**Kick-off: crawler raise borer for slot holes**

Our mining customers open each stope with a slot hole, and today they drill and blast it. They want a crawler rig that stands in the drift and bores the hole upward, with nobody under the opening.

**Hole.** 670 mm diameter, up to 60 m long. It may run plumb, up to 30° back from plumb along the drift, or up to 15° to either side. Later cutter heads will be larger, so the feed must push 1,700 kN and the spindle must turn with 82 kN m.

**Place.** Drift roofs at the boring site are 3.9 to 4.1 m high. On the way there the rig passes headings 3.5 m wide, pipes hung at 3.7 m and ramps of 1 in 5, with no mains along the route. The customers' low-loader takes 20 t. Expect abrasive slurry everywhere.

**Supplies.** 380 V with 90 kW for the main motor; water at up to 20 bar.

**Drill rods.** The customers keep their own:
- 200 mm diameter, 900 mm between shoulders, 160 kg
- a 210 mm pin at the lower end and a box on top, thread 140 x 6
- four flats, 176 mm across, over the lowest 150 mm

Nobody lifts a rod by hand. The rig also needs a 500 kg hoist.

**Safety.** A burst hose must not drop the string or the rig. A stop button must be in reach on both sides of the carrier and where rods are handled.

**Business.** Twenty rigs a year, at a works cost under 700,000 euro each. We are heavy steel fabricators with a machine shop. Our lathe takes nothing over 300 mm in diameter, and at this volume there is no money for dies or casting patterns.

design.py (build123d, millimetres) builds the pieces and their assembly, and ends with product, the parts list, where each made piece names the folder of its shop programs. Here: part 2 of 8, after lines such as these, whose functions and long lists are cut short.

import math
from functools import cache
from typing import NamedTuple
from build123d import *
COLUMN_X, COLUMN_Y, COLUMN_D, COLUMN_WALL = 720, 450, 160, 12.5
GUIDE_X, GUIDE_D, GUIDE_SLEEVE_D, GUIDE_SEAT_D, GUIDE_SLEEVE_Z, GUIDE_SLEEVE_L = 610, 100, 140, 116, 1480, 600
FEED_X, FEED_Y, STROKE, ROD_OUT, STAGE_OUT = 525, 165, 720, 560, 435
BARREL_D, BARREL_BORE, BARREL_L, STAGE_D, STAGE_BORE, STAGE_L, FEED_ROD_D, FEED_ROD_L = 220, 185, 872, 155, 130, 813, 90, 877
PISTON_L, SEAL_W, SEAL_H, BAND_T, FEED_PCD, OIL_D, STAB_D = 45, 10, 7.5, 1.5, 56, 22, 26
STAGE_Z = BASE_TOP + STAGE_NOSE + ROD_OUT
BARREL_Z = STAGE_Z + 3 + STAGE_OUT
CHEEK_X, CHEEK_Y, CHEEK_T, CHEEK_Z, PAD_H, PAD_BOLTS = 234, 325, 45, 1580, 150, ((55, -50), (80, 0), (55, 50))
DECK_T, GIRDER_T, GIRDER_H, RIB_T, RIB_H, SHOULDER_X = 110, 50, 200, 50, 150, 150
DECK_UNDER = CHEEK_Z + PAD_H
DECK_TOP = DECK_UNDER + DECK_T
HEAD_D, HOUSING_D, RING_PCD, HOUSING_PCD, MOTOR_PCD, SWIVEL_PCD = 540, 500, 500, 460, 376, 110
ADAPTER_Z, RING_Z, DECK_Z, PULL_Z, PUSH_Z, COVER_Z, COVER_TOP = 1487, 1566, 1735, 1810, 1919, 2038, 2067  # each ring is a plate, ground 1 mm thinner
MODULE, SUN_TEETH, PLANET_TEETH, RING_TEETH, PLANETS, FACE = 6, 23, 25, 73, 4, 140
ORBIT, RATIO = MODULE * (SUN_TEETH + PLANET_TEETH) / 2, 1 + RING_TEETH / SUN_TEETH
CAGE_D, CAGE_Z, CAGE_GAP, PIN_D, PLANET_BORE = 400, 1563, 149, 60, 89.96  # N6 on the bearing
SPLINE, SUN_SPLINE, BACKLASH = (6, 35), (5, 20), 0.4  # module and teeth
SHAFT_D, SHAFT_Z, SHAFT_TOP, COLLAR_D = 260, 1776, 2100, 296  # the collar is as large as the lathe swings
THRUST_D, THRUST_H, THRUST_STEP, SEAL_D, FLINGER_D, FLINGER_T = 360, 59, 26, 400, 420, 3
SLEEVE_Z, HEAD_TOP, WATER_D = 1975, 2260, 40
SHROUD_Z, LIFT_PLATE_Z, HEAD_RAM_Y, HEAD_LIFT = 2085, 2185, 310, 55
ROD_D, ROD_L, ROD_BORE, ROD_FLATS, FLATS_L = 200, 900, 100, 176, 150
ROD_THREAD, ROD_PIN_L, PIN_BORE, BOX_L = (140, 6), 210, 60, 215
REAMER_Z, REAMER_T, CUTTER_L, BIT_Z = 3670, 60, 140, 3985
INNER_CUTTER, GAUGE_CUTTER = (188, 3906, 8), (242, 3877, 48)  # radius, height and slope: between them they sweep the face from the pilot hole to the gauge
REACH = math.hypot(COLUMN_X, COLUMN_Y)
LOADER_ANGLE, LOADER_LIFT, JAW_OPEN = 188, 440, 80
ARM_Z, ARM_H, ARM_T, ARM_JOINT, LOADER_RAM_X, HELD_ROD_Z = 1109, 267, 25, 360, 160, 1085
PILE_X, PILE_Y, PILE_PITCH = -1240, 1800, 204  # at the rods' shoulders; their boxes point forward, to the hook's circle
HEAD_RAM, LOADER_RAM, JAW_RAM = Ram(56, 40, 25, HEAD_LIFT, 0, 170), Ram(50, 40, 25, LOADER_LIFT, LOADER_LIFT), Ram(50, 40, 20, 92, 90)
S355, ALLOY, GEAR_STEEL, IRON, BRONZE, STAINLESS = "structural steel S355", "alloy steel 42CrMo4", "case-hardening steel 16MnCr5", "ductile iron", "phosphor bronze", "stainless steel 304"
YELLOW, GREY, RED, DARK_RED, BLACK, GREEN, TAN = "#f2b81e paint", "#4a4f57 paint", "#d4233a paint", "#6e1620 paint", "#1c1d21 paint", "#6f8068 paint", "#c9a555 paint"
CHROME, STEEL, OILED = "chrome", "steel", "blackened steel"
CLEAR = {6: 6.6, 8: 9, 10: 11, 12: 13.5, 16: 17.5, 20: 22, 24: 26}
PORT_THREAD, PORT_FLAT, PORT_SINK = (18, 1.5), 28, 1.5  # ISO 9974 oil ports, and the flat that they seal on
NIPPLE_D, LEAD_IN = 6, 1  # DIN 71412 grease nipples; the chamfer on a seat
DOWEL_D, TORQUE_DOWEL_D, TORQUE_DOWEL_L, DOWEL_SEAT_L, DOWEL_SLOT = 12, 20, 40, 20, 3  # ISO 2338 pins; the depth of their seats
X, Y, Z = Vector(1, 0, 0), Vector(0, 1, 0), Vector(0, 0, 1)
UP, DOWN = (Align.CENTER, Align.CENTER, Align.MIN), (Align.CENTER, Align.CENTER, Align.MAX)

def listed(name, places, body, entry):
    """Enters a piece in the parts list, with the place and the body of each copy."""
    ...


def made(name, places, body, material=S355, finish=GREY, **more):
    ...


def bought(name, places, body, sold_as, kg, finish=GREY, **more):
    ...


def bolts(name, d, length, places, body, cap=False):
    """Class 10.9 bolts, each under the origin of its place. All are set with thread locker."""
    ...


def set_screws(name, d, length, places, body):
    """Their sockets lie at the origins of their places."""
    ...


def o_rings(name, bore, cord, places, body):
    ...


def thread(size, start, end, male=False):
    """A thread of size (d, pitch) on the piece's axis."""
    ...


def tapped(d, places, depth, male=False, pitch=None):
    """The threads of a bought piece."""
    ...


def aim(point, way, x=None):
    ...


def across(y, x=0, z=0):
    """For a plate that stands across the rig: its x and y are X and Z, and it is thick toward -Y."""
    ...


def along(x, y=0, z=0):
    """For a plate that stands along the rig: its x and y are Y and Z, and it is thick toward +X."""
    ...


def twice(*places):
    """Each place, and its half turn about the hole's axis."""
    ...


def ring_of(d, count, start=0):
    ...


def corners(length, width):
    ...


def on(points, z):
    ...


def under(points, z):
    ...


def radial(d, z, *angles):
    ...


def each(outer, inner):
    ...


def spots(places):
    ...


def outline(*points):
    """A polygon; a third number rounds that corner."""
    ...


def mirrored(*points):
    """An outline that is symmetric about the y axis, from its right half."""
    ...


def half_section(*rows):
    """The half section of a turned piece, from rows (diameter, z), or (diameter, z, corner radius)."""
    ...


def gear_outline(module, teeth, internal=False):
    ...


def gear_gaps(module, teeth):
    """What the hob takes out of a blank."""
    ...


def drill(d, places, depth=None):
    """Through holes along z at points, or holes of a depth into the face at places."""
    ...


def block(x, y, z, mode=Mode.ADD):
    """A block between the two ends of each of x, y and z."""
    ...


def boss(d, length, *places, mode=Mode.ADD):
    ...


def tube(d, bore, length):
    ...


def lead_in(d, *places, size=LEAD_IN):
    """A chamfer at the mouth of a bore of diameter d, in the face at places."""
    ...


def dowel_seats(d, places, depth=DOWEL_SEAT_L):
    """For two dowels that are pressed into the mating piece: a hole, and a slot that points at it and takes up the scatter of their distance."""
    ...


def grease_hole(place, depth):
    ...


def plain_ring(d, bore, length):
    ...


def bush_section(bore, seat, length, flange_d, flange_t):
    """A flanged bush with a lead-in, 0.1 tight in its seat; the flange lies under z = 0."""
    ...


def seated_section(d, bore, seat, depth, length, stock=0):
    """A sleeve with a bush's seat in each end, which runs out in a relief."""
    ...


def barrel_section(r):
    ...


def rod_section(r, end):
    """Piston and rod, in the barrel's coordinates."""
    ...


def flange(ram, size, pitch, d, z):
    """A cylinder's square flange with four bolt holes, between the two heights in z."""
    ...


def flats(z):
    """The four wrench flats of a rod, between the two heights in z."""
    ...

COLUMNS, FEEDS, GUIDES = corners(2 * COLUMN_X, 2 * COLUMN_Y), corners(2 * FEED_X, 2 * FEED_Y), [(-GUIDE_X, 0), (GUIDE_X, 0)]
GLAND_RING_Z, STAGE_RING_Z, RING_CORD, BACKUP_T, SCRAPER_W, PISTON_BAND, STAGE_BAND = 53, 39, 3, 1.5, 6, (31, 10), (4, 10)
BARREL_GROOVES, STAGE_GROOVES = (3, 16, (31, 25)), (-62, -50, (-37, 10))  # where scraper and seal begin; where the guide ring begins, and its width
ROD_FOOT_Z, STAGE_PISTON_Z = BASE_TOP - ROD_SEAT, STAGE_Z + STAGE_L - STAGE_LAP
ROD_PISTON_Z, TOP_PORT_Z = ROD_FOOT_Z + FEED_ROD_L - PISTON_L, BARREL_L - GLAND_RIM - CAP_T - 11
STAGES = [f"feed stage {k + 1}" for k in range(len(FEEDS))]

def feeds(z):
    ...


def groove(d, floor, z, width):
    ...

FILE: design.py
def seal_ring(face, way):
    """A seal that runs on a face of this diameter, from a groove outside (1) or inside (-1) it. It is drawn free, 1 mm into the face."""
    floor, lip = face + 2 * SEAL_H * way, face - 2 * way
    with BuildPart() as seal:
        revolve(half_section((floor, 0), (floor - 4 * way, 0), (lip, 3.7), (lip, SEAL_W - 3.7), (floor - 4 * way, SEAL_W), (floor, SEAL_W)), Axis.Z)
    return seal.part


@bought("Rod piston seal", feeds(ROD_PISTON_Z + (PISTON_L - SEAL_W) / 2), "derrick", "compact piston seal 130 x 115 x 10, NBR with fabric, 40 MPa", 0.04, "black rubber", material="rubber NBR")
def make_rod_piston_seal():
    return seal_ring(STAGE_BORE, -1)


@bought("Stage piston seal", feeds(STAGE_PISTON_Z + (PISTON_L - SEAL_W) / 2), STAGES, "compact piston seal 185 x 170 x 10, NBR with fabric, 40 MPa", 0.05, "black rubber", material="rubber NBR")
def make_stage_piston_seal():
    return seal_ring(BARREL_BORE, -1)


@bought("Rod seal", feeds(STAGE_Z + STAGE_GROOVES[1]), STAGES, "compact rod seal 90 x 105 x 10, NBR with fabric, 40 MPa", 0.03, "black rubber", material="rubber NBR")
def make_rod_seal():
    return seal_ring(FEED_ROD_D, 1)


@bought("Stage seal", feeds(BARREL_Z + BARREL_GROOVES[1]), "carriage", "compact rod seal 155 x 170 x 10, NBR with fabric, 40 MPa", 0.05, "black rubber", material="rubber NBR")
def make_stage_seal():
    return seal_ring(STAGE_D, 1)


@bought("Rod scraper", feeds(STAGE_Z + STAGE_GROOVES[0]), STAGES, "scraper seal 90 x 98 x 6", 0.01, "blue plastic", material="TPU")
def make_rod_scraper():
    return plain_ring(FEED_ROD_D + 8, FEED_ROD_D - 0.8, SCRAPER_W)


@bought("Stage scraper", feeds(BARREL_Z + BARREL_GROOVES[0]), "carriage", "scraper seal 155 x 163 x 6", 0.02, "blue plastic", material="TPU")
def make_stage_scraper():
    return plain_ring(STAGE_D + 8, STAGE_D - 0.8, SCRAPER_W)


def guide_band(name, places, body, bore, width):
    """A guide ring, cut from tape and laid in its groove."""
    return bought(name, places, body, f"guide ring band {bore:g} x {bore + 2 * BAND_T:g} x {width}, PTFE with bronze", bore * width * 1.4e-5, "#7a5a3a plastic", material="PTFE", flexible=True)


@guide_band("Rod guide ring", feeds(STAGE_Z + STAGE_GROOVES[2][0]), STAGES, FEED_ROD_D, STAGE_GROOVES[2][1])
def make_rod_guide_ring():
    return plain_ring(FEED_ROD_D + 2 * BAND_T, FEED_ROD_D + 0.1, STAGE_GROOVES[2][1])


@guide_band("Stage guide ring", feeds(BARREL_Z + BARREL_GROOVES[2][0]), "carriage", STAGE_D, BARREL_GROOVES[2][1])
def make_stage_guide_ring():
    return plain_ring(STAGE_D + 2 * BAND_T, STAGE_D + 0.1, BARREL_GROOVES[2][1])


@guide_band("Rod piston band", feeds(ROD_PISTON_Z + PISTON_BAND[0]), "derrick", STAGE_BORE - 2 * BAND_T, PISTON_BAND[1])
def make_rod_piston_band():
    return plain_ring(STAGE_BORE - 0.1, STAGE_BORE - 2 * BAND_T, PISTON_BAND[1])


@guide_band("Stage piston band", feeds(STAGE_PISTON_Z + STAGE_BAND[0]), STAGES, BARREL_BORE - 2 * BAND_T, STAGE_BAND[1])
def make_stage_piston_band():
    return plain_ring(BARREL_BORE - 0.1, BARREL_BORE - 2 * BAND_T, STAGE_BAND[1])


# The faces of pads and shoulders are milled true to the barrel's bore after welding, and so are their seats on the cheeks. The carriage goes over them with 3 mm a side, and a shim fills each gap
SHIM_T, CHEEK_SEAT, PAD_X, SHOULDER_H = 5, 2, (-27, 105), PAD_H - 1
PAD_ROWS = DECK_UNDER - SHOULDER_H / 2, DECK_UNDER + PAD_H / 2
PAD_FACE = CHEEK_Y + CHEEK_SEAT - SHIM_T - FEED_Y
SHOULDER_PLACES, PAD_PLACES = [[Pos(x, y, z) * Rot(180 * (y > 0), 180 * (x > 0), 0) for x, y in FEEDS] for z in PAD_ROWS]
PAD_HOLES = [across(-PAD_FACE, x, z) for x, z in PAD_BOLTS]


def pad_blank(stock=0):
    with BuildPart() as blank:
        block(PAD_X, (-PAD_FACE - stock, -60), (-PAD_H / 2, PAD_H / 2))
        Hole(BARREL_D / 2)
    return blank.part


@made("Barrel pad", PAD_PLACES, "carriage", finish=YELLOW)
def make_barrel_pad():
    with BuildPart() as pad:
        add(pad_blank())
        drill(24, PAD_HOLES, 45)
    return pad.part


def shoulder_blank(stock=0):
    face = -PAD_FACE - stock
    with BuildPart() as blank:
        extrude(Pos(0, 0, -SHOULDER_H / 2) * outline((PAD_X[0], face), (SHOULDER_X, face), (SHOULDER_X, FEED_Y - 2, 70), (0, FEED_Y - 2), (0, 0), (PAD_X[0], 0)), SHOULDER_H)
        Hole(BARREL_D / 2)
    return blank.part


@made("Barrel shoulder", SHOULDER_PLACES, "carriage", finish=YELLOW)
def make_barrel_shoulder():
    """The deck stands on it, round the barrel's inner half, so the thrust does not hang on the bolts. Its faces are ground, and left bare"""
    with BuildPart() as shoulder:
        add(shoulder_blank())
        drill(24, PAD_HOLES, 45)
    return shoulder.part


@made("Barrel shim", each(SHOULDER_PLACES + PAD_PLACES, [across(-PAD_FACE)]), "carriage", finish=STEEL)
def make_barrel_shim():
    """Ground to the gap that is measured with the barrel standing free, 2 to 8 mm"""
    with BuildPart() as shim:
        block(PAD_X, (1 - PAD_H / 2, PAD_H / 2 - 1), (0, SHIM_T))
        drill(CLEAR[24], PAD_BOLTS)
    return shim.part


bolts("Barrel bolt", 24, 80, each(SHOULDER_PLACES + PAD_PLACES, each(PAD_HOLES, [Pos(0, 0, SHIM_T + CHEEK_T - 2 * CHEEK_SEAT)])), "carriage")  # class 10.9

# ---------------------------------------------------------------- carriage

RING_BOLTS, HOUSING_BOLTS = ring_of(RING_PCD, 16, 11.25), ring_of(HOUSING_PCD, 12, 15)
TORQUE_DOWELS, RING_DOWELS, HOUSING_DOWELS, HEAD_RAMS = ring_of(RING_PCD, 8, 22.5), ring_of(RING_PCD, 2), ring_of(HOUSING_PCD, 2), [(0, -HEAD_RAM_Y), (0, HEAD_RAM_Y)]
TAB_Y, RIB_X, BLOCK_BOLTS, SMALL_PITCH = CHEEK_Y + CHEEK_T, FEED_X - SHOULDER_X, (-60, 60), 58
HEAD_RAM_BOLTS = spots(each(on(HEAD_RAMS, 0), on(corners(SMALL_PITCH, SMALL_PITCH), 0)))
DECK_HOLES, DECK_BORE, RING_SEAT_D, HOUSING_SEAT_D = corners(590, 180), CAGE_D + 10, HEAD_D + 3, HOUSING_D + 3


@made("Carriage deck", [Pos(0, 0, DECK_UNDER)], "carriage", finish=YELLOW)
def make_carriage_deck():
    """The top flange of the two girders. The seats and dowel holes of ring gear and bearing housing are machined after welding."""
    clear, low, high = BARREL_D / 2 + 1, DECK_Z - DECK_UNDER, PULL_Z - DECK_UNDER
    x, y, tab = FEED_X - clear, FEED_Y - clear, CHEEK_X - 2  # with a root gap for the cheeks' seams
    with BuildPart() as deck:
        extrude(mirrored((tab, -TAB_Y), (tab, -CHEEK_Y, 2), (x, -CHEEK_Y), (x, -y, clear), (570, -y), (570, y), (x, y, clear), (x, CHEEK_Y), (tab, CHEEK_Y, 2), (tab, TAB_Y)), DECK_T)
        drill(GUIDE_SLEEVE_D + 0.4, GUIDES)
        Hole(DECK_BORE / 2)
        drill(RING_SEAT_D, under([(0, 0)], 0), low)
        drill(HOUSING_SEAT_D, [Pos(0, 0, DECK_T)], DECK_T - high)
        drill(20, under(RING_BOLTS, low), 42)
        drill(16, on(HOUSING_BOLTS, high), 32)
        drill(8, on(HEAD_RAM_BOLTS, DECK_T), 22)
        drill(10, [across(-TAB_Y, x, DECK_T / 2) for x in BLOCK_BOLTS], 28)
        drill(TORQUE_DOWEL_D, under(TORQUE_DOWELS, low), 22)
        drill(DOWEL_D, on(HOUSING_DOWELS, high), DOWEL_SEAT_L)
        drill(14, DECK_HOLES)  # for hose ties
    return deck.part


@made("Carriage girder", twice(across(GIRDER_T - CHEEK_Y, 0, DECK_UNDER)), "carriage", finish=YELLOW)
def make_carriage_girder():
    """Carries the thrust from the barrels past the head, and is welded through to deck and cheeks."""
    with BuildPart() as girder:
        extrude(mirrored((RIB_X - 3, 0), (RIB_X - 3, -PAD_H), (CHEEK_X - 60, -GIRDER_H, 200)), GIRDER_T)
    return girder.part


CHEEK_SEAT_X, CHEEK_SEAT_TOP = (PAD_X[0] - FEED_X, PAD_X[1] + 2 - FEED_X), CHEEK_Z + 2 * PAD_H + 10


def cheek_outline():
    end, top = CHEEK_SEAT_X[0], CHEEK_SEAT_TOP
    return outline((end, CHEEK_Z), (-297, CHEEK_Z), (-CHEEK_X, DECK_UNDER), (-CHEEK_X, 2000, 10), (-378, 2000, 10), (-378, top, 10), (end, top))


@made("Carriage cheek", twice(across(-CHEEK_Y), across(TAB_Y)), "carriage", finish=YELLOW)
def make_carriage_cheek():
    """It has a seat on each side: for the shims, and for the bolts' heads."""
    with BuildPart() as cheek:
        extrude(cheek_outline(), CHEEK_T)
        for z in (0, CHEEK_T - CHEEK_SEAT):
            block(CHEEK_SEAT_X, (CHEEK_Z, CHEEK_SEAT_TOP), (z, z + CHEEK_SEAT), Mode.SUBTRACT)
        drill(CLEAR[24], [(x - FEED_X, row + z) for row in PAD_ROWS for x, z in PAD_BOLTS])
    return cheek.part


@made("Carriage rib", twice(along(RIB_X - RIB_T, 0, DECK_TOP)), "carriage", finish=YELLOW)
def make_carriage_rib():
    with BuildPart() as rib:
        block((-CHEEK_Y, CHEEK_Y), (0, RIB_H), (0, RIB_T))
    return rib.part


@made("Sleeve rib", twice(across(RIB_T / 2, RIB_X, DECK_TOP)), "carriage", finish=YELLOW)
def make_sleeve_rib():
    """Stiffens the deck between two barrels"""
    with BuildPart() as rib:
        block((0, GUIDE_X - GUIDE_SLEEVE_D / 2 - RIB_X), (0, RIB_H), (0, RIB_T))
    return rib.part


HEAD_RIB_X, HEAD_RIB_T, COLLAR_SWITCH = 70, 20, (295, 2113)


@made("Head rib", twice(along(HEAD_RIB_X, 0, DECK_TOP), along(-HEAD_RIB_X - HEAD_RIB_T, 0, DECK_TOP)), "carriage", finish=YELLOW)
def make_head_rib():
    with BuildPart() as rib:
        extrude(outline((275, 0), (TAB_Y - 10, 0), (TAB_Y - 10, 245), (330, 290), (275, 290)), HEAD_RIB_T)
        drill(12, [(COLLAR_SWITCH[0], COLLAR_SWITCH[1] - DECK_TOP)])  # for the switch
    return rib.part


GUIDE_SEAT_L, GUIDE_NIPPLE = 102, radial(GUIDE_SLEEVE_D, 440, 0)


def guide_sleeve_blank(stock=0):
    with BuildPart() as blank:
        revolve(seated_section(GUIDE_SLEEVE_D, GUIDE_D + 6, GUIDE_SEAT_D, GUIDE_SEAT_L, GUIDE_SLEEVE_L, stock), Axis.Z)
    return blank.part


@made("Guide sleeve", twice(Pos(GUIDE_X, 0, GUIDE_SLEEVE_Z)), "carriage", finish=YELLOW)
def make_guide_sleeve():
    """Its seats are honed in line after welding."""
    with BuildPart() as sleeve:
        add(guide_sleeve_blank())
        grease_hole(*GUIDE_NIPPLE, 18)
    return sleeve.part


GUIDE_BUSHES = on(GUIDES, GUIDE_SLEEVE_Z) + under(GUIDES, GUIDE_SLEEVE_Z + GUIDE_SLEEVE_L)


@made("Guide bush", GUIDE_BUSHES, "carriage", BRONZE, "bronze")
def make_guide_bush():
    with BuildPart() as bush:
        revolve(bush_section(GUIDE_D + 0.3, GUIDE_SEAT_D, 100, 134, 16), Axis.Z)
        boss(GUIDE_D + 12, 6, (0, 0, -12), mode=Mode.SUBTRACT)
    return bush.part


@bought("Guide scraper", each(GUIDE_BUSHES, [Pos(0, 0, -12)]), "carriage", "scraper seal 100 x 112 x 6", 0.02, "blue plastic", material="TPU")
def make_guide_scraper():
    with BuildPart() as scraper:
        tube(GUIDE_D + 12, GUIDE_D, 6)
    return scraper.part


@bought("Head valve block", [across(-TAB_Y, 0, DECK_UNDER + DECK_T / 2)], "carriage", "hydraulic manifold with the motor's counterbalance valves, 35 MPa, and a proportional relief to 17 MPa, coil 24 V 0.8 A", 19, "zinc steel")
def make_head_valve_block():
    with BuildPart() as manifold:
        block((-150, 150), (-95, 35), (0, 70))
        boss(36, 22, *[(x, -45, 70) for x in (-105, 15, 65, 115)])
        boss(38, 45, (110, 10, 70))  # the coil
        drill(CLEAR[10], [(x, 0) for x in BLOCK_BOLTS])
    return manifold.part


bolts("Valve block bolt", 10, 90, [across(-TAB_Y - 70, x, DECK_UNDER + DECK_T / 2) for x in BLOCK_BOLTS], "carriage", cap=True)
HOSE_X, HOSE_Y, HOSE_SIZES, BRACKET_PLATE_T, UNION_L = 400, -590, (26, 26, 26, 26, 36, 36, 26, 26, 26), 8, 60
UNIONS = [(HOSE_Y + 30 * (-1) ** k, 1592 + 34 * k) for k in range(len(HOSE_SIZES))]  # staggered, so that a spanner takes each nut


@made("Hose bracket", [along(HOSE_X - BRACKET_PLATE_T / 2)], "carriage", finish=YELLOW)
def make_hose_bracket():
    """A bulkhead: the nine hoses from the carrier, and those to the head, unscrew from its unions."""
    near, far = HOSE_Y + 62, HOSE_Y - 62
    with BuildPart() as bracket:
        extrude(outline((-TAB_Y, 1660), (near, 1660, 10), (near, 1562, 15), (far, 1562, 15), (far, 1894, 15), (near, 1894, 15), (near, 1820, 10), (-TAB_Y, 1820)), BRACKET_PLATE_T)
        for d, spot in zip(HOSE_SIZES, UNIONS):
            drill(d + 2.2, [spot])
    return bracket.part


def union_places(size):
    return [along(HOSE_X, *spot) for d, spot in zip(HOSE_SIZES, UNIONS) if d == size]


def union(d):
    half = UNION_L / 2
    with BuildPart() as body:
        revolve(half_section((d - 10, -half), (d - 2, -half), (d - 2, -16), (d + 2, -14), (d + 2, 14), (d - 2, 16), (d - 2, half), (d - 10, half)), Axis.Z)
    return body.part


@bought("Small union", union_places(26), "carriage", "weld-in bulkhead union 16S, ISO 8434-1", 0.15, "zinc steel", material="mild steel S235")
def make_small_union():
    return union(26)


@bought("Large union", union_places(36), "carriage", "weld-in bulkhead union 25S, ISO 8434-1", 0.25, "zinc steel", material="mild steel S235")
def make_large_union():
    return union(36)


# ---------------------------------------------------------------- rotary head: motor, planetary stage, bearings and floating sleeve
# Gears and bearings share one oil bath; the flanges round it are closed on liquid gasket.

MOTOR_BOLTS, SWIVEL_BOLTS, ORBITS = ring_of(MOTOR_PCD, 10), ring_of(SWIVEL_PCD, 4, 45), ring_of(2 * ORBIT, PLANETS)
MOTOR_Z, PORT_Z, ROTOR_Z, POCKET_Z, CAGE_TOP = ADAPTER_Z - 170, 1200, ADAPTER_Z - 80, CAGE_Z - 38, CAGE_Z + CAGE_GAP
TUBE_SEAL_D, TUBE_SEAL_W, ENCODER = 62, 8, Rot(0, 0, -54) * along(198, 0, ADAPTER_Z - 90)
DRAIN_X, DRAIN_Z = 37, ADAPTER_Z - 92
HEAD_MOTOR = "radial piston motor 4.5 l, two displacements, 35 MPa, 130 rpm, hollow shaft, with multi-turn absolute encoder 24 V 1 W"
PLANET_BODIES = [f"planet {k + 1}" for k in range(PLANETS)]


@bought("Head motor", [Pos(0, 0, ADAPTER_Z)], "carriage", HEAD_MOTOR, 175, YELLOW, threads=tapped(10, under(SWIVEL_BOLTS, PORT_Z - ADAPTER_Z), 25))
def make_head_motor():
    low, port = MOTOR_Z - ADAPTER_Z, PORT_Z - ADAPTER_Z
    with BuildPart() as motor:
        revolve(half_section((0, low - 27), (310, low - 27), (335, low - 15), (335, low), (410, low), (420, low + 5), (420, -112), (408, -108), (408, -72), (420, -68), (420, 0), (179.9, 0), (179.9, 14),
                             (150.4, 14), (150.4, -60), (300.4, -60), (300.4, -130), (0, -130)), Axis.Z)
        block((-80, 130), (-80, 80), (port, low - 27))
        block((-90, 140), (-90, 90), (port, port + 14))
        boss(44, 42, across(-195, DRAIN_X, DRAIN_Z - ADAPTER_Z))  # banjo of the case drain
        Hole(22)
        drill(TUBE_SEAL_D, under([(0, 0)], port), TUBE_SEAL_W)
        boss(32, 45, Pos(0, 0, -ADAPTER_Z) * ENCODER)
        boss(44, 14, across(-80, -30, port + 50), across(-80, 80, port + 50))  # SAE ports
        drill(CLEAR[20], MOTOR_BOLTS)
        drill(10, under(SWIVEL_BOLTS, port), 25)
    return motor.part


@bought("Head motor rotor", [Pos(0, 0, ADAPTER_Z)], "sun", HEAD_MOTOR, 60, STEEL)
def make_head_motor_rotor():
    with BuildPart() as rotor:
        revolve(half_section((44, -129.9), (300, -129.9), (300, -60.1), (150, -60.1), (150, 14), (44, 14)), Axis.Z)
        extrude(Pos(0, 0, ROTOR_Z - ADAPTER_Z) * gear_outline(*SUN_SPLINE, internal=True), 100, mode=Mode.SUBTRACT)
    return rotor.part


bolts("Motor bolt", 20, 200, under(MOTOR_BOLTS, MOTOR_Z), "carriage", cap=True)


def lip_seal(shaft, d, width):
    """Its two lips are drawn free, 0.8 mm into the shaft."""
    lip, heel, hollow = shaft - 1.6, shaft + 3, (2 * shaft + d) / 3
    with BuildPart() as seal:
        revolve(half_section((lip, 0.1 * width), (heel, 0), (d, 0), (d, width), (heel, width), (lip, 0.9 * width), (heel, 0.8 * width), (hollow, 0.7 * width), (hollow, 0.3 * width), (heel, 0.2 * width)), Axis.Z)
    return seal.part


@bought("Tube seal", [Pos(0, 0, PORT_Z)], "carriage", "double-lip shaft seal 40 x 62 x 8, DIN 3760", 0.03, "black rubber", material="rubber NBR")
def make_tube_seal():
    """Closes the oil bath round the water tube."""
    return lip_seal(WATER_D, TUBE_SEAL_D, TUBE_SEAL_W)


@bought("Water swivel", [Pos(0, 0, PORT_Z)], "carriage", "rotary union DN25 for water, 20 bar, with packing box, weep hole and elbow", 9, YELLOW)
def make_water_swivel():
    """What its packing weeps runs out of the chamber under the tube's seal."""
    bore = WATER_D + 0.1
    with BuildPart() as swivel:
        revolve(half_section((bore, -14), (54, -14), (54, 0), (150, 0), (150, -55), (86, -55), (86, -95), (70, -103), (0, -103), (0, -70), (bore, -70)), Axis.Z)
        drill(8, radial(150, -9, 90), 52)
        boss(34, 45, along(-85, 0, -80))
        drill(25, [aim((-85, 0, -80), -X)], 95)
        drill(CLEAR[10], SWIVEL_BOLTS)
    return swivel.part


bolts("Swivel bolt", 10, 70, under(SWIVEL_BOLTS, PORT_Z - 55), "carriage", cap=True)


DRAIN_PLUG, FILL_PLUG, BREATHER = radial(HEAD_D, 48, 22.5), radial(HOUSING_D, 75, 120), radial(HOUSING_D, 100, 150)


@made("Motor adapter", [Pos(0, 0, ADAPTER_Z)], "carriage", ALLOY, YELLOW)
def make_motor_adapter():
    high = RING_Z - ADAPTER_Z
    with BuildPart() as adapter:
        tube(HEAD_D, 180, high)
        drill(CAGE_D + 10, [Pos(0, 0, high)], RING_Z - POCKET_Z)
        drill(20, MOTOR_BOLTS)
        drill(CLEAR[20], RING_BOLTS)
        dowel_seats(DOWEL_D, on(RING_DOWELS, high))
        drill(PORT_THREAD[0], DRAIN_PLUG, 66)
    return adapter.part


@made("Thrust ring", under([(0, 0)], POCKET_Z), "carriage", BRONZE, "bronze")
def make_thrust_ring():
    with BuildPart() as thrust:
        revolve(bush_section(164, 180, 16, 230, 7.8), Axis.Z)
    return thrust.part


@made("Ring gear", [Pos(0, 0, RING_Z)], "carriage", ALLOY, YELLOW)
def make_ring_gear():
    """Its teeth are hardened by induction."""
    high = DECK_Z - RING_Z
    with BuildPart() as gear:
        Cylinder(HEAD_D / 2, high, align=UP)
        drill(CLEAR[20], RING_BOLTS)
        drill(TORQUE_DOWEL_D, on(TORQUE_DOWELS, high), 22)
        drill(DOWEL_D, under(RING_DOWELS, 0), DOWEL_SEAT_L)
        extrude(gear_outline(MODULE, RING_TEETH, internal=True), high, mode=Mode.SUBTRACT)
    return gear.part

bolts("Ring bolt", 20, 280, under(RING_BOLTS, ADAPTER_Z), "carriage", cap=True)


@listed("Dowel", on(RING_DOWELS, RING_Z - 18) + [p for z in (PULL_Z, PUSH_Z, COVER_Z) for p in on(HOUSING_DOWELS, z - 18)], "carriage", {"bought": "ISO2338 12x36"})
def make_dowel():
    with BuildPart() as dowel:
        Cylinder(DOWEL_D / 2, 36, align=UP)
    return dowel.part


@listed("Ring dowel", on(TORQUE_DOWELS, DECK_Z - 20), "carriage", {"bought": "ISO2338 20x40"})
def make_ring_dowel():
    """The eight take the head's torque into the deck, whatever the bolts' grip."""
    with BuildPart() as dowel:
        Cylinder(TORQUE_DOWEL_D / 2, TORQUE_DOWEL_L, align=UP)
    return dowel.part


SUN_NECK_D, SUN_NECK_Z, SUN_NECK_R, SUN_L = 86, 102, 5, CAGE_TOP - ROTOR_Z - 0.3


def sun_blank(stock=0, corner=(SUN_NECK_R,)):
    top, tip, spline = SUN_L, MODULE * (SUN_TEETH + 2), SUN_SPLINE[0] * (SUN_SPLINE[1] + 2)
    with BuildPart() as blank:
        revolve(half_section((44, 0), (spline - 4, 0), (spline, 2), (spline, SUN_NECK_Z), (SUN_NECK_D, SUN_NECK_Z, *corner), (SUN_NECK_D, RING_Z - ROTOR_Z, *corner), (tip, RING_Z - ROTOR_Z), (tip, top - 2),
                             (tip - 4 - 2 * stock, top + stock), (44, top + stock)), Axis.Z)
    return blank.part


@made("Sun gear", [Pos(0, 0, ROTOR_Z)], "sun", GEAR_STEEL, STEEL)
def make_sun_gear():
    with BuildPart() as sun:
        add(sun_blank())
        extrude(gear_gaps(*SUN_SPLINE), SUN_NECK_Z + SUN_NECK_R, mode=Mode.SUBTRACT)  # the hob runs on through the neck's fillet
        extrude(Pos(0, 0, RING_Z - ROTOR_Z) * gear_gaps(MODULE, SUN_TEETH), CAGE_TOP - RING_Z, mode=Mode.SUBTRACT)
    return sun.part


def planet_blank(stock=0):
    tip, bore, mouth = MODULE * (PLANET_TEETH + 2), PLANET_BORE - 2 * stock, PLANET_BORE + 2
    with BuildPart() as blank:
        revolve(half_section((mouth, 0), (tip, 0), (tip, FACE), (mouth, FACE), (bore, FACE - 1 - stock), (bore, 1 + stock)), Axis.Z)
    return blank.part


PLANET_Z, PLANET_BEARING_L = CAGE_Z + (CAGE_GAP - FACE) / 2, CAGE_GAP - 1


@made("Planet gear", [Pos(x, y, PLANET_Z) * Rot(0, 0, 90 * k * (1 + SUN_TEETH / PLANET_TEETH)) for k, (x, y) in enumerate(ORBITS)], PLANET_BODIES, GEAR_STEEL, STEEL)
def make_planet_gear():
    with BuildPart() as planet:
        add(planet_blank())
        extrude(gear_gaps(MODULE, PLANET_TEETH), FACE, mode=Mode.SUBTRACT)
    return planet.part


PLANET_BEARING = "full-complement roller bearing, four rows, 60 x 90 x 148"


@bought("Planet bearing inner", on(ORBITS, CAGE_Z + 0.5), "spindle", PLANET_BEARING, 1.3, STEEL)
def make_planet_bearing_inner():
    top, lip = PLANET_BEARING_L, (PLANET_BEARING_L - FACE) / 2 - 0.1
    with BuildPart() as inner:
        revolve(half_section((PIN_D, 0), (80, 0), (80, lip), (70, lip), (70, top - lip), (80, top - lip), (80, top), (PIN_D, top)), Axis.Z)
    return inner.part


@bought("Planet bearing outer", on(ORBITS, PLANET_Z), PLANET_BODIES, PLANET_BEARING, 2.3, STEEL)
def make_planet_bearing_outer():
    with BuildPart() as outer:
        tube(90, 70.1, FACE)
    return outer.part


CAGE_TOP_T, CAGE_FOOT_T, HUB_SPIGOT, PIN_TOP_D = 60, 30, 150, 50


@made("Cage top", [Pos(0, 0, CAGE_TOP)], "spindle", finish=STEEL)
def make_cage_top():
    """The holes for the pins are bored in line through top and foot, after the cage is welded."""
    with BuildPart() as plate:
        tube(CAGE_D, HUB_SPIGOT, CAGE_TOP_T)
        drill(PIN_TOP_D, ORBITS)
        drill(14, ring_of(370, 8, 22.5))  # for oil
    return plate.part


@made("Cage foot", [Pos(0, 0, CAGE_Z - CAGE_FOOT_T)], "spindle", finish=STEEL)
def make_cage_foot():
    with BuildPart() as plate:
        tube(CAGE_D, 160, CAGE_FOOT_T)
        drill(PIN_D, ORBITS)
        drill(14, ring_of(370, 8, 22.5))  # for oil
    return plate.part


@made("Cage post", [Rot(0, 0, 45 + 90 * k) * Pos(0, 0, CAGE_Z) for k in range(PLANETS)], "spindle", finish=STEEL)
def make_cage_post():
    with BuildPart() as post:
        extrude(outline((125, -14), (188, -46), (188, 46), (125, 14)), CAGE_GAP)
    return post.part


@made("Planet pin", on(ORBITS, CAGE_Z - CAGE_FOOT_T), "spindle", ALLOY, STEEL)
def make_planet_pin():
    """Its foot is the larger, and is pressed into the cage up to the shoulder."""
    seat, shoulder, top = PIN_D - 0.02, CAGE_FOOT_T + CAGE_GAP, PIN_TOP_D - 0.03
    length = shoulder + CAGE_TOP_T
    with BuildPart() as pin:
        revolve(half_section((0, 0), (PIN_D - 2, 0), (PIN_D + 0.09, 1), (PIN_D + 0.09, CAGE_FOOT_T - 2), (seat, CAGE_FOOT_T), (seat, shoulder - 2), (seat - 2, shoulder),
                             (top, shoulder), (top, length - 4), (top - 2, length), (0, length)), Axis.Z)
    return pin.part


HUB_L = 165


def hub_blank():
    tip = SPLINE[0] * (SPLINE[1] + 2)
    with BuildPart() as blank:
        revolve(half_section((60, 0), (HUB_SPIGOT - 38, 0), (HUB_SPIGOT - 0.1, 38), (HUB_SPIGOT - 0.1, CAGE_TOP_T), (tip, CAGE_TOP_T), (tip, HUB_L - 3), (tip - 6, HUB_L), (60, HUB_L)), Axis.Z)
    return blank.part


@made("Cage hub", [Pos(0, 0, CAGE_TOP)], "spindle", GEAR_STEEL, STEEL)
def make_cage_hub():
    """Its cone is the groove of the weld that carries the torque."""
    with BuildPart() as hub:
        add(hub_blank())
        extrude(Pos(0, 0, CAGE_TOP_T) * gear_gaps(*SPLINE), HUB_L - CAGE_TOP_T, mode=Mode.SUBTRACT)
    return hub.part


LOCK_THREAD, CAP_THREAD, PULL_H, PUSH_H = (255, 4), (270, 4), 60, 95
THRUST_Z = PUSH_Z + PUSH_H
COLLAR_TOP = THRUST_Z + THRUST_H
NUT_Z = COLLAR_TOP + FLINGER_T
PULL_BEARING_Z, SPLINE_BORE = PULL_Z + 1, SPLINE[0] * (SPLINE[1] - 1.6)
PULL_D, PUSH_D, SEAT_PLAY, SHAFT_SEAT = 360, 420, 0.16, SHAFT_D + 0.04  # m6 on the shaft, F8 in the housing


def shaft_blank(bore=SPLINE_BORE - 0.4):
    seat, collar, top = PULL_BEARING_Z - SHAFT_Z, THRUST_Z + THRUST_STEP - SHAFT_Z, SHAFT_TOP - SHAFT_Z
    low, high, neck = LOCK_THREAD[0], CAP_THREAD[0], COLLAR_TOP - SHAFT_Z
    with BuildPart() as blank:
        revolve(half_section((bore, 0), (low - 5, 0), (low, 2.5), (low, seat - 4), (low - 6, seat - 4), (low - 6, seat + 4), (SHAFT_D - 2, seat + 4), (SHAFT_SEAT, seat + 7), (SHAFT_SEAT, collar), (COLLAR_D, collar), (COLLAR_D, neck - 2),
                             (COLLAR_D - 2, neck), (high - 6, neck), (high - 6, neck + 7), (high, neck + 7), (high, top - 2.5), (high - 5, top), (bore, top)), Axis.Z)
    return blank.part


@made("Main shaft", [Pos(0, 0, SHAFT_Z)], "spindle", ALLOY, STEEL,
      threads=[thread(LOCK_THREAD, 0, PULL_BEARING_Z - SHAFT_Z - 4, True), thread(CAP_THREAD, COLLAR_TOP - SHAFT_Z + 7, SHAFT_TOP - SHAFT_Z, True)])
def make_main_shaft():
    with BuildPart() as shaft:
        add(shaft_blank())
        extrude(gear_outline(*SPLINE, internal=True), SHAFT_TOP - SHAFT_Z, mode=Mode.SUBTRACT)
    return shaft.part


JACKING_HOLES = ring_of((THRUST_D + COLLAR_D) / 2, 3)


@made("Thrust collar", [Pos(0, 0, THRUST_Z)], "spindle", ALLOY, CHROME)
def make_thrust_collar():
    """Backs the 29352 beyond the 335 mm that it asks for. It is pressed onto the shaft on sealant, and the shaft seal runs on its chromed rim."""
    with BuildPart() as collar:
        revolve(half_section((SHAFT_D, 0), (THRUST_D, 0), (THRUST_D, THRUST_H - 2), (THRUST_D - 4, THRUST_H), (COLLAR_D + 0.4, THRUST_H), (COLLAR_D + 0.4, THRUST_STEP), (SHAFT_D, THRUST_STEP)), Axis.Z)
        lead_in(SHAFT_D, Pos(0, 0, THRUST_STEP))
        drill(10, JACKING_HOLES)  # screws in them push the bearing off the shaft
    return collar.part


set_screws("Jacking hole plug", 10, 20, on(JACKING_HOLES, COLLAR_TOP - 1), "spindle")


@made("Flinger", [Pos(0, 0, COLLAR_TOP)], "spindle", STAINLESS, "stainless steel")
def make_flinger():
    """Roofs the shaft seal, and throws the slurry clear of it."""
    return plain_ring(FLINGER_D, CAP_THREAD[0] + 0.4, FLINGER_T)


NUT_SCREW_Z, NUT_SCREW_ANGLE = 17, 65


@made("Lock nut", [Pos(0, 0, SHAFT_Z)], "spindle", ALLOY, STEEL, threads=[thread(LOCK_THREAD, 0, PULL_BEARING_Z - SHAFT_Z)])
def make_lock_nut():
    with BuildPart() as nut:
        tube(COLLAR_D, LOCK_THREAD[0], PULL_BEARING_Z - SHAFT_Z)
        drill(14, radial(COLLAR_D, 17, 20, 110, 200, 290), 10)
        drill(10, radial(COLLAR_D, NUT_SCREW_Z, NUT_SCREW_ANGLE), 22)
    return nut.part


set_screws("Lock nut screw", 10, 20, radial(LOCK_THREAD[0] + 40, SHAFT_Z + NUT_SCREW_Z, NUT_SCREW_ANGLE), "spindle")

PULL_BEARING, PUSH_BEARING = "spherical roller thrust bearing 29252, 260 x 360 x 60", "spherical roller thrust bearing 29352, 260 x 420 x 95"


def shaft_washer(d, high):
    """The shaft washer and rollers of a thrust bearing that lies on z = 0."""
    with BuildPart() as washer:
        revolve(half_section((SHAFT_D, 0.35 * high), (SHAFT_D + 40, 0.15 * high + 0.1), (d - 24, 0.5 * high + 0.1), (d - 30, high), (SHAFT_D, high)), Axis.Z)
    return washer.part


def housing_washer(d, high):
    with BuildPart() as washer:
        revolve(half_section((SHAFT_D + 40, 0), (d, 0), (d, 0.5 * high), (d - 24, 0.5 * high), (SHAFT_D + 40, 0.15 * high)), Axis.Z)
    return washer.part


@bought("Push bearing inner", [Pos(0, 0, PUSH_Z)], "spindle", PUSH_BEARING, 33, STEEL)
def make_push_bearing_inner():
    return shaft_washer(PUSH_D, PUSH_H)


@bought("Push bearing outer", [Pos(0, 0, PUSH_Z)], "carriage", PUSH_BEARING, 16, STEEL)
def make_push_bearing_outer():
    return housing_washer(PUSH_D, PUSH_H)


@bought("Pull bearing inner", under([(0, 0)], PULL_BEARING_Z + PULL_H), "spindle", PULL_BEARING, 12.5, STEEL)
def make_pull_bearing_inner():
    return shaft_washer(PULL_D, PULL_H)


@bought("Pull bearing outer", under([(0, 0)], PULL_BEARING_Z + PULL_H), "carriage", PULL_BEARING, 6, STEEL)
def make_pull_bearing_outer():
    return housing_washer(PULL_D, PULL_H)


PRELOAD_SPRINGS, SPRING_D, SPRING_WIRE, SPRING_L, SPRING_FREE = ring_of(332, 8, 22.5), 16, 3, 25, 30


@made("Pull housing", [Pos(0, 0, PULL_Z)], "carriage", ALLOY, YELLOW)
def make_pull_housing():
    high = PUSH_Z - PULL_Z
    with BuildPart() as housing:
        tube(HOUSING_D, 296, high)
        drill(PULL_D + SEAT_PLAY, [Rot(180, 0, 0)], PULL_H + 1)
        lead_in(PULL_D + SEAT_PLAY, Rot(180, 0, 0))
        drill(SPRING_D + 1, under(PRELOAD_SPRINGS, PULL_H + 1), SPRING_L)
        drill(CLEAR[16], HOUSING_BOLTS)
        drill(DOWEL_D, on(HOUSING_DOWELS, high), DOWEL_SEAT_L)
        dowel_seats(DOWEL_D, under(HOUSING_DOWELS, 0))
    return housing.part


@made("Preload spring", on(PRELOAD_SPRINGS, PULL_BEARING_Z + PULL_H), "carriage", "spring steel", STEEL)
def make_preload_spring():
    """The eight keep 3.7 kN on the pull bearing while the head pushes."""
    return plain_ring(SPRING_D, SPRING_D - 2 * SPRING_WIRE, SPRING_L)


@made("Push housing", [Pos(0, 0, PUSH_Z)], "carriage", ALLOY, YELLOW)
def make_push_housing():
    high = COVER_Z - PUSH_Z
    with BuildPart() as housing:
        tube(HOUSING_D, PUSH_D + SEAT_PLAY, high)
        lead_in(PUSH_D + SEAT_PLAY, Rot(180, 0, 0))
        drill(CLEAR[16], HOUSING_BOLTS)
        dowel_seats(DOWEL_D, on(HOUSING_DOWELS, high))
        dowel_seats(DOWEL_D, under(HOUSING_DOWELS, 0))
        drill(PORT_THREAD[0], FILL_PLUG + BREATHER, 41)
    return housing.part


@bought("Breather", each([Pos(0, 0, PUSH_Z)], BREATHER), "carriage", "gearbox breather, taper M18 x 1.5, splash proof, opens at 0.2 bar", 0.05, "brass", threads=[thread(PORT_THREAD, -11, -1, True)])
def make_breather():
    with BuildPart() as breather:
        revolve(half_section((0, -11), (PORT_THREAD[0], -11), (PORT_THREAD[0], -1), (16, -1), (16, 4), (24, 4), (24, 18), (18, 22), (0, 22)), Axis.Z)
    return breather.part


@bought("Oil plug", each([Pos(0, 0, ADAPTER_Z)], DRAIN_PLUG) + each([Pos(0, 0, PUSH_Z)], FILL_PLUG), "carriage", "taper screw plug M18 x 1.5, DIN 906", 0.02, "zinc steel", threads=[thread(PORT_THREAD, -11, -1, True)])
def make_oil_plug():
    with BuildPart() as plug:
        boss(PORT_THREAD[0], 10, (0, 0, -11))
        with BuildSketch():
            RegularPolygon(4, 6, major_radius=False)
        extrude(amount=-6, mode=Mode.SUBTRACT)
    return plug.part


@made("Head cover", [Pos(0, 0, COVER_Z)], "carriage", finish=YELLOW)
def make_head_cover():
    high = COVER_TOP - COVER_Z
    with BuildPart() as cover:
        tube(HOUSING_D, THRUST_D + 4, high)
        drill(SEAL_D, [Pos(0, 0, high)], 20)
        lead_in(SEAL_D, Pos(0, 0, high))
        drill(CLEAR[16], HOUSING_BOLTS)
        drill(DOWEL_D, under(HOUSING_DOWELS, 0), DOWEL_SEAT_L)
    return cover.part


@bought("Shaft seal", [Pos(0, 0, COVER_TOP - 20)], "carriage", "double-lip shaft seal 360 x 400 x 20, DIN 3760", 0.8, "black rubber", material="rubber NBR")
def make_shaft_seal():
    return lip_seal(THRUST_D, SEAL_D, 20)


bolts("Housing bolt", 16, 280, on(HOUSING_BOLTS, COVER_TOP), "carriage", cap=True)
SPLINE_L, NUT_TOP, FLOAT = 78, 2150, 12
SLEEVE_FLATS_Z, SLEEVE_NOSE_D, RING_LEAD_L = NUT_TOP - SLEEVE_Z - 5, ROD_D - 2.5, 3.5  # the nut's O-ring passes the flats freely, and is spread by a cone of 20 degrees (ISO 3601-2)
WATER_SEAT_D, WATER_SEAT_L, WATER_RING_Z, WATER_FLANGE_T, WATER_BOLTS = 38, 30, 18, 12, ring_of(72, 4, 45)


def box_rows(top, bore):
    """A rod's box thread, from its mouth to its floor."""
    d = ROD_THREAD[0]
    return [(d, top), (d, top - BOX_L + 14), (d + 2, top - BOX_L + 14), (d + 2, top - BOX_L), (bore, top - BOX_L)]


def box_thread(top):
    return thread(ROD_THREAD, top - BOX_L + 14, top)


def sleeve_blank():
    tip, seat, top = SPLINE[0] * (SPLINE[1] + 2), SHAFT_TOP - SLEEVE_Z, HEAD_TOP - SLEEVE_Z
    with BuildPart() as blank:
        revolve(half_section((WATER_SEAT_D + 2, 0), (tip - 6, 0), (tip, 3), (tip, SPLINE_L), (186, SPLINE_L), (186, seat), (250, seat), (250, seat + 20), (ROD_D, seat + 20), (ROD_D, SLEEVE_FLATS_Z - RING_LEAD_L),
                             (SLEEVE_NOSE_D, SLEEVE_FLATS_Z), (SLEEVE_NOSE_D, top - LEAD_IN), (SLEEVE_NOSE_D - 2 * LEAD_IN, top), *box_rows(top, WATER_SEAT_D), (WATER_SEAT_D, 3)), Axis.Z)
    return blank.part


@made("Floating sleeve", [Pos(0, 0, SLEEVE_Z)], "spindle", ALLOY, STEEL, threads=[box_thread(HEAD_TOP - SLEEVE_Z)])
def make_floating_sleeve():
    with BuildPart() as sleeve:
        add(sleeve_blank())
        extrude(gear_gaps(*SPLINE), SPLINE_L, mode=Mode.SUBTRACT)
        flats((SLEEVE_FLATS_Z, HEAD_TOP - SLEEVE_Z))
        drill(8, under(WATER_BOLTS, 0), 22)
    return sleeve.part


WIPE_Z = 63


@made("Sleeve nut", [Pos(0, 0, NUT_Z)], "spindle", ALLOY, STEEL, threads=[thread(CAP_THREAD, 0, 27)])
def make_sleeve_nut():
    """Lets the sleeve float, and clamps the flinger."""
    d, roof, top = CAP_THREAD[0], SHAFT_TOP + 20 + FLOAT - NUT_Z, NUT_TOP - NUT_Z
    with BuildPart() as nut:
        revolve(half_section((d, 0), (COLLAR_D, 0), (COLLAR_D, top - 6), (COLLAR_D - 12, top), (ROD_D + 0.6, top), (ROD_D + 0.6, WIPE_Z + 3), (ROD_D + 8, WIPE_Z + 3), (ROD_D + 8, WIPE_Z - 3), (ROD_D + 0.6, WIPE_Z - 3),
                             (ROD_D + 0.6, roof), (254, roof), (254, 35), (d + 1, 35), (d + 1, 27), (d, 27)), Axis.Z)
        drill(14, radial(COLLAR_D, 50, 20, 110, 200, 290), 10)
        drill(8, radial(COLLAR_D, NUT_SCREW_Z, NUT_SCREW_ANGLE), 14)
    return nut.part


set_screws("Sleeve nut screw", 8, 12, radial(CAP_THREAD[0] + 24, NUT_Z + NUT_SCREW_Z, NUT_SCREW_ANGLE), "spindle")
o_rings("Sleeve ring", ROD_D - 2, 5, [Pos(0, 0, NUT_Z + WIPE_Z)], "spindle")

WATER_Z = PORT_Z - 65


@made("Water tube", [Pos(0, 0, WATER_Z)], "spindle", STAINLESS, "stainless steel")
def make_water_tube():
    """Its spigot seals in the sleeve on an O-ring; it floats with the sleeve in the swivel's packing."""
    d, z = WATER_SEAT_D - 0.1, SLEEVE_Z - WATER_Z
    with BuildPart() as pipe:
        revolve(half_section((25, 0), (WATER_D - 2, 0), (WATER_D, 3), (WATER_D, z), (d, z), *groove(d, WATER_SEAT_D - 5, z + WATER_RING_Z - 2, 4), (d, z + WATER_SEAT_L - 2), (d - 2, z + WATER_SEAT_L), (25, z + WATER_SEAT_L)), Axis.Z)
    return pipe.part


@made("Water flange", [Pos(0, 0, SLEEVE_Z - WATER_FLANGE_T)], "spindle", STAINLESS, "stainless steel")
def make_water_flange():
    """Welded to the water tube from below. Its four screws drive the tube against the packing's drag, either way round."""
    with BuildPart() as plate:
        tube(100, WATER_D + 0.1, WATER_FLANGE_T)
        drill(CLEAR[8], WATER_BOLTS)
    return plate.part


o_rings("Water ring", WATER_SEAT_D - 5, RING_CORD, [Pos(0, 0, SLEEVE_Z + WATER_RING_Z)], "spindle")
bolts("Water flange bolt", 8, 25, under(WATER_BOLTS, SLEEVE_Z - WATER_FLANGE_T), "spindle", cap=True)

# The head wrench: two small double-acting cylinders move the shroud, whose plate lifts a square collar from the sleeve onto the rod's flats, and pulls it off again by two keepers in its groove.
# The feed's last 50 mm are barred unless a switch sees the shroud down
LIFT_EAR_X, LIFT_EAR_T, COLLAR_KEEPER_D, COLLAR_KEEPER_T, COLLAR_GROOVE_D = 35, 20, 360, 8, 244
COLLAR_KEEPER_Z, COLLAR_KEEPER_BOLTS = LIFT_PLATE_Z - COLLAR_KEEPER_T, ring_of(310, 6, 30)


@made("Shroud", [Pos(0, 0, SHROUD_Z)], "shroud", finish=YELLOW)
def make_shroud():
    with BuildPart() as shroud:
        tube(HEAD_D, HEAD_D - 16, LIFT_PLATE_Z - SHROUD_Z)
    return shroud.part


@made("Lift plate", [Pos(0, 0, LIFT_PLATE_Z)], "shroud", finish=YELLOW)
def make_lift_plate():
    with BuildPart() as plate:
        with BuildSketch():
            Circle(HEAD_D / 2 + 6)
            RectangleRounded(130, 2 * HEAD_RAM_Y + 70, 20)
        extrude(amount=20)
        Hole(131)
        drill(CLEAR[12], HEAD_RAMS)
        drill(10, COLLAR_KEEPER_BOLTS)
    return plate.part


@made("Lift ear", twice(along(LIFT_EAR_X, 0, LIFT_PLATE_Z), along(-LIFT_EAR_X - LIFT_EAR_T, 0, LIFT_PLATE_Z)), "shroud", finish=YELLOW)
def make_lift_ear():
    with BuildPart() as ear:
        extrude(outline((268, 0), (268, -80), (310, -80), (340, -45), (340, 0)), LIFT_EAR_T)
    return ear.part


def collar_blank():
    seat = LIFT_PLATE_Z + 20 - NUT_TOP
    with BuildPart() as blank:
        revolve(half_section((ROD_FLATS, 0), (258, 0), (260, 1), *groove(260, COLLAR_GROOVE_D, COLLAR_KEEPER_Z - 1 - NUT_TOP, COLLAR_KEEPER_T + 2), (260, seat), (COLLAR_D, seat), (COLLAR_D, HEAD_TOP - NUT_TOP - 3),
                             (COLLAR_D - 6, HEAD_TOP - NUT_TOP), (ROD_FLATS, HEAD_TOP - NUT_TOP)), Axis.Z)
    return blank.part


SQUARE, SQUARE_R, SQUARE_LEAD = ROD_FLATS + 1, 40, 5
SQUARE_LEAD_L, COLLAR_EYES = SQUARE_LEAD / math.tan(math.radians(30)), ring_of(228, 2)


@made("Wrench collar", [Pos(0, 0, NUT_TOP)], "collar", ALLOY, OILED)
def make_wrench_collar():
    """Its mouth is chamfered at 30 degrees, and finds flats that stand 5 degrees askew."""
    top = HEAD_TOP - NUT_TOP
    with BuildPart() as collar:
        add(collar_blank())
        with BuildSketch():
            RectangleRounded(SQUARE, SQUARE, SQUARE_R)
        extrude(amount=top, mode=Mode.SUBTRACT)
        chamfer(collar.faces().sort_by()[-1].inner_wires()[0].edges(), SQUARE_LEAD, SQUARE_LEAD_L, reference=collar.faces().sort_by()[-1])
        drill(10, on(COLLAR_EYES, top), 25)  # for lifting eyes, drilled through to drain
        drill(8.5, COLLAR_EYES)
    return collar.part


@made("Collar keeper", twice(Pos(0, 0, COLLAR_KEEPER_Z)), "shroud", finish=YELLOW)
def make_collar_keeper():
    """The two pull the collar off the flats with the cylinders' whole 32 kN"""
    with BuildPart() as keeper:
        tube(COLLAR_KEEPER_D, COLLAR_GROOVE_D + 2, COLLAR_KEEPER_T)
        split(bisect_by=Plane((0, 2, 0), z_dir=Y))
        drill(CLEAR[10], COLLAR_KEEPER_BOLTS[:3])
    return keeper.part


bolts("Collar keeper bolt", 10, 25, under(COLLAR_KEEPER_BOLTS, COLLAR_KEEPER_Z), "shroud")


@bought("Head ram barrel", on(HEAD_RAMS, DECK_TOP), "carriage", HEAD_RAM.name, 4.5, YELLOW)
def make_head_ram_barrel():
    with BuildPart() as barrel:
        revolve(barrel_section(HEAD_RAM), Axis.Z)
        flange(HEAD_RAM, 76, SMALL_PITCH, 8, (0, 12))
    return barrel.part


@bought("Head ram rod", on(HEAD_RAMS, DECK_TOP), "shroud", HEAD_RAM.name, 0.8, CHROME, threads=tapped(12, [Pos(0, 0, LIFT_PLATE_Z - DECK_TOP)], 25))
def make_head_ram_rod():
    with BuildPart() as rod:
        revolve(rod_section(HEAD_RAM, LIFT_PLATE_Z - DECK_TOP), Axis.Z)
        drill(12, [Pos(0, 0, LIFT_PLATE_Z - DECK_TOP)], 25)
    return rod.part


bolts("Head ram bolt", 8, 25, on(HEAD_RAM_BOLTS, DECK_TOP + 12), "carriage", cap=True)
bolts("Lift plate bolt", 12, 40, on(HEAD_RAMS, LIFT_PLATE_Z + 20), "shroud")

# ---------------------------------------------------------------- drill rods and cutter head

LOADER = Pos(-COLUMN_X, -COLUMN_Y, 0) * Rot(0, 0, LOADER_ANGLE)  # x runs along the arm
HELD_ROD = LOADER * Pos(REACH, 0, HELD_ROD_Z)
PILE_RISE = math.sqrt(ROD_D ** 2 - (PILE_PITCH / 2) ** 2)
PILE = [aim((PILE_X + PILE_PITCH * (k - (2 - row) / 2), PILE_Y, 150 + PILE_RISE * row), -Y, X) for row in range(3) for k in range(3 - row)]
RODS, ROD_BODIES = [Pos(0, 0, HEAD_TOP), HELD_ROD, *PILE], ["string", "arm"] + ["carrier"] * len(PILE)
STARTER_Z, PIN_THREAD = HEAD_TOP + ROD_L, thread(ROD_THREAD, -ROD_PIN_L, -14, True)


def pin_rows():
    """A rod's pin thread, from its tip to its shoulder at z = 0."""
    d = ROD_THREAD[0]
    return [(d - 10, -ROD_PIN_L), (d, 5 - ROD_PIN_L), (d, -14), (d - 9, -14), (d - 9, 0)]


DRILL_ROD, ROD_THREADS = "raise boring rod 200 x 900, 4145H, pin and box 140 x 6", [PIN_THREAD, box_thread(ROD_L)]


@bought("String rod", RODS[:1], ROD_BODIES[:1], DRILL_ROD, 160, "#8a5428 paint", material=ALLOY, threads=ROD_THREADS)
@bought("Drill rod", RODS[1:], ROD_BODIES[1:], DRILL_ROD, 160, TAN, material=ALLOY, prop=True, threads=ROD_THREADS)
def make_drill_rod():
    with BuildPart() as rod:
        revolve(half_section((PIN_BORE, -ROD_PIN_L), *pin_rows(), (ROD_D - 6, 0), (ROD_D, 3), (ROD_D, ROD_L - 3), (ROD_D - 6, ROD_L), *box_rows(ROD_L, ROD_BORE), (ROD_BORE, FLATS_L + 40), (PIN_BORE, FLATS_L)), Axis.Z)
        flats((0, FLATS_L))
    return rod.part


@bought("Thread protector", RODS[1:], ROD_BODIES[1:], "thread protector 140 x 6", 0.7, "#d4233a plastic", material="HDPE", prop=True, threads=tapped(140, [Pos(0, 0, -118)], ROD_PIN_L - 118, pitch=6))
def make_thread_protector():
    with BuildPart() as cap:
        revolve(half_section((ROD_THREAD[0], -118), (166, -118), (166, -238), (150, -248), (0, -248), (0, -ROD_PIN_L), (ROD_THREAD[0], -ROD_PIN_L)), Axis.Z)
    return cap.part


STEM_D = 160


def starter_blank():
    top = REAMER_Z - STARTER_Z
    with BuildPart() as blank:
        revolve(half_section((PIN_BORE, -ROD_PIN_L), *pin_rows(), (ROD_D - 6, 0), (ROD_D, 3), (ROD_D, top), (STEM_D - 0.4, top), (STEM_D - 0.4, top + REAMER_T / 2), (PIN_BORE, top + REAMER_T / 2)), Axis.Z)
    return blank.part


@made("Starter rod", [Pos(0, 0, STARTER_Z)], "string", ALLOY, "#6b5a3a paint", threads=[PIN_THREAD])
def make_starter_rod():
    """It has a drill rod's flats, so that forks and collar hold the cutter head."""
    with BuildPart() as rod:
        add(starter_blank())
        flats((0, FLATS_L))
    return rod.part


@made("Reamer plate", [Pos(0, 0, REAMER_Z)], "string", finish="#4b3a38 paint")
def make_reamer_plate():
    with BuildPart() as plate:
        tube(640, STEM_D + 0.3, REAMER_T)
        drill(120, ring_of(410, 4, 45))  # the cuttings fall through
    return plate.part


BIT_THREAD, STEM_Z = (110, 6), REAMER_Z + REAMER_T / 2


@made("Reamer stem", [Pos(0, 0, STEM_Z)], "string", ALLOY, "#4b3a38 paint", threads=[thread(BIT_THREAD, BIT_Z - STEM_Z - 86, BIT_Z - STEM_Z)])
def make_reamer_stem():
    d, top = BIT_THREAD[0], BIT_Z - STEM_Z
    with BuildPart() as stem:
        revolve(half_section((PIN_BORE, 0), (STEM_D - 4, 0), (STEM_D, 2), (STEM_D, top), (d, top), (d, top - 86), (d + 2, top - 86), (d + 2, top - 100), (PIN_BORE, top - 100)), Axis.Z)
    return stem.part


@bought("Pilot bit", [Pos(0, 0, BIT_Z)], "string", "tricone pilot bit 220 mm, carbide buttons", 32, "#6fbfa8 paint", threads=tapped(BIT_THREAD[0], [Pos()], 80, True, BIT_THREAD[1]))
def make_pilot_bit():
    with BuildPart() as bit:
        revolve(half_section((40, -80), (BIT_THREAD[0], -80), (BIT_THREAD[0], 0), (STEM_D, 0), (204, 22), (204, 48), (150, 66), (40, 66)), Axis.Z)
        with PolarLocations(58, 3), Locations(Pos(0, 0, 58) * Rot(0, -35, 0)):
            Cone(64, 16, 52, align=UP)
    return bit.part


SADDLE_T, JOURNAL_L, JOURNAL_H, JOURNAL_SINK, JOURNAL_PITCH = 70, 32, 40, 13, 36
INNER_SADDLES, GAUGE_SADDLES, JOURNALS = twice(Pos()), twice(Rot(0, 0, 90)), [s * (CUTTER_L + JOURNAL_L) / 2 for s in (-1, 1)]


def cutter_place(radius, height, slope):
    """x runs outward and down along the cutter, and z toward the rock."""
    return Pos(radius, 0, height) * Rot(0, slope, 0)


def journal_bolts(z):
    return [Pos(x, s * JOURNAL_PITCH / 2, z) for x in JOURNALS for s in (-1, 1)]


def cutter_saddle(*cutter):
    """Two posts with a seat for each end of the cutter's shaft; a lip on the outer one takes the side load."""
    at = across(SADDLE_T / 2).inverse() * cutter_place(*cutter)
    gap, end, seat, foot = CUTTER_L / 2 + 0.5, CUTTER_L / 2 + JOURNAL_L + 0.5, -JOURNAL_H / 2, REAMER_Z + REAMER_T
    posts = [(114, -8), (end, -8), (end, seat), (gap, seat), (gap, -88, 8), (-gap, -76, 8), (-gap, seat), (-104, seat)]
    points = [(*spots([at * Pos(x, 0, z)])[0], *radius) for x, z, *radius in posts]
    with BuildPart() as saddle:
        extrude(outline((STEM_D / 2, foot), (300, foot), *points, (STEM_D / 2, points[-1][1] - 10)), SADDLE_T)
        drill(12, each([at], journal_bolts(seat)), 30)
    return saddle.part


@made("Inner saddle", each(INNER_SADDLES, [across(SADDLE_T / 2)]), "string", finish="#4b3a38 paint")
def make_inner_saddle():
    return cutter_saddle(*INNER_CUTTER)


@made("Gauge saddle", each(GAUGE_SADDLES, [across(SADDLE_T / 2)]), "string", finish="#4b3a38 paint")
def make_gauge_saddle():
    return cutter_saddle(*GAUGE_CUTTER)


CUTTERS = each(INNER_SADDLES, [cutter_place(*INNER_CUTTER)]) + each(GAUGE_SADDLES, [cutter_place(*GAUGE_CUTTER)])


@made("Journal stop", each(CUTTERS, [across(-SADDLE_T / 2, x) for x in JOURNALS]), "string", finish="#4b3a38 paint")
def make_journal_stop():
    """Stands behind the shaft's end, and takes the cutter's drag off the screws"""
    with BuildPart() as stop:
        block((1 - JOURNAL_L / 2, JOURNAL_L / 2 - 1), (-76, 5), (0, 30))
    return stop.part


ROLLER_CUTTER, CUTTER_SHAFT_D, CUTTER_BODIES = "roller cutter 154 x 140 on sealed bearings, four carbide rows, 150 kN", 70, [f"cutter {k + 1}" for k in range(len(CUTTERS))]


@bought("Roller cutter", CUTTERS, CUTTER_BODIES, ROLLER_CUTTER, 10.5, "#3d3336 paint")
def make_roller_cutter():
    """At this head's 800 kN the pilot bit takes 220, and each cutter 145."""
    half, bore = CUTTER_L / 2 - 0.2, CUTTER_SHAFT_D + 0.2
    rows = [(d + 10 * k, z + 34 * k) for k in range(4) for d, z in ((100, -66), (124, -54), (124, -48), (104, -36))]
    with BuildPart() as cutter:
        revolve(along(0) * half_section((bore, -half), (86, -half), (86, -66), *rows, (86, 66), (86, half), (bore, half)), Axis.X)
    return cutter.part


@bought("Cutter shaft", CUTTERS, "string", ROLLER_CUTTER, 5.5, "#3d3336 paint")
def make_cutter_shaft():
    with BuildPart() as shaft:
        with BuildSketch(Plane.XZ), Locations(*[(x, 0) for x in JOURNALS]):
            RectangleRounded(JOURNAL_L, JOURNAL_H, 3)
        extrude(amount=SADDLE_T / 2 - 0.1, both=True)
        boss(CUTTER_SHAFT_D, CUTTER_L, along(-CUTTER_L / 2))
        drill(CLEAR[12], journal_bolts(JOURNAL_H / 2), JOURNAL_H)
        drill(19, journal_bolts(JOURNAL_H / 2), JOURNAL_SINK)
    return shaft.part


bolts("Cutter bolt", 12, 50, each(CUTTERS, journal_bolts(JOURNAL_H / 2 - JOURNAL_SINK)), "string", cap=True)
STABILISER_D, STABILISER_T, STABILISER_Z, SKID_W, CLAMP_GAP, STABILISER_BOLT_X = 660, 80, 3570, 80, 4, 165
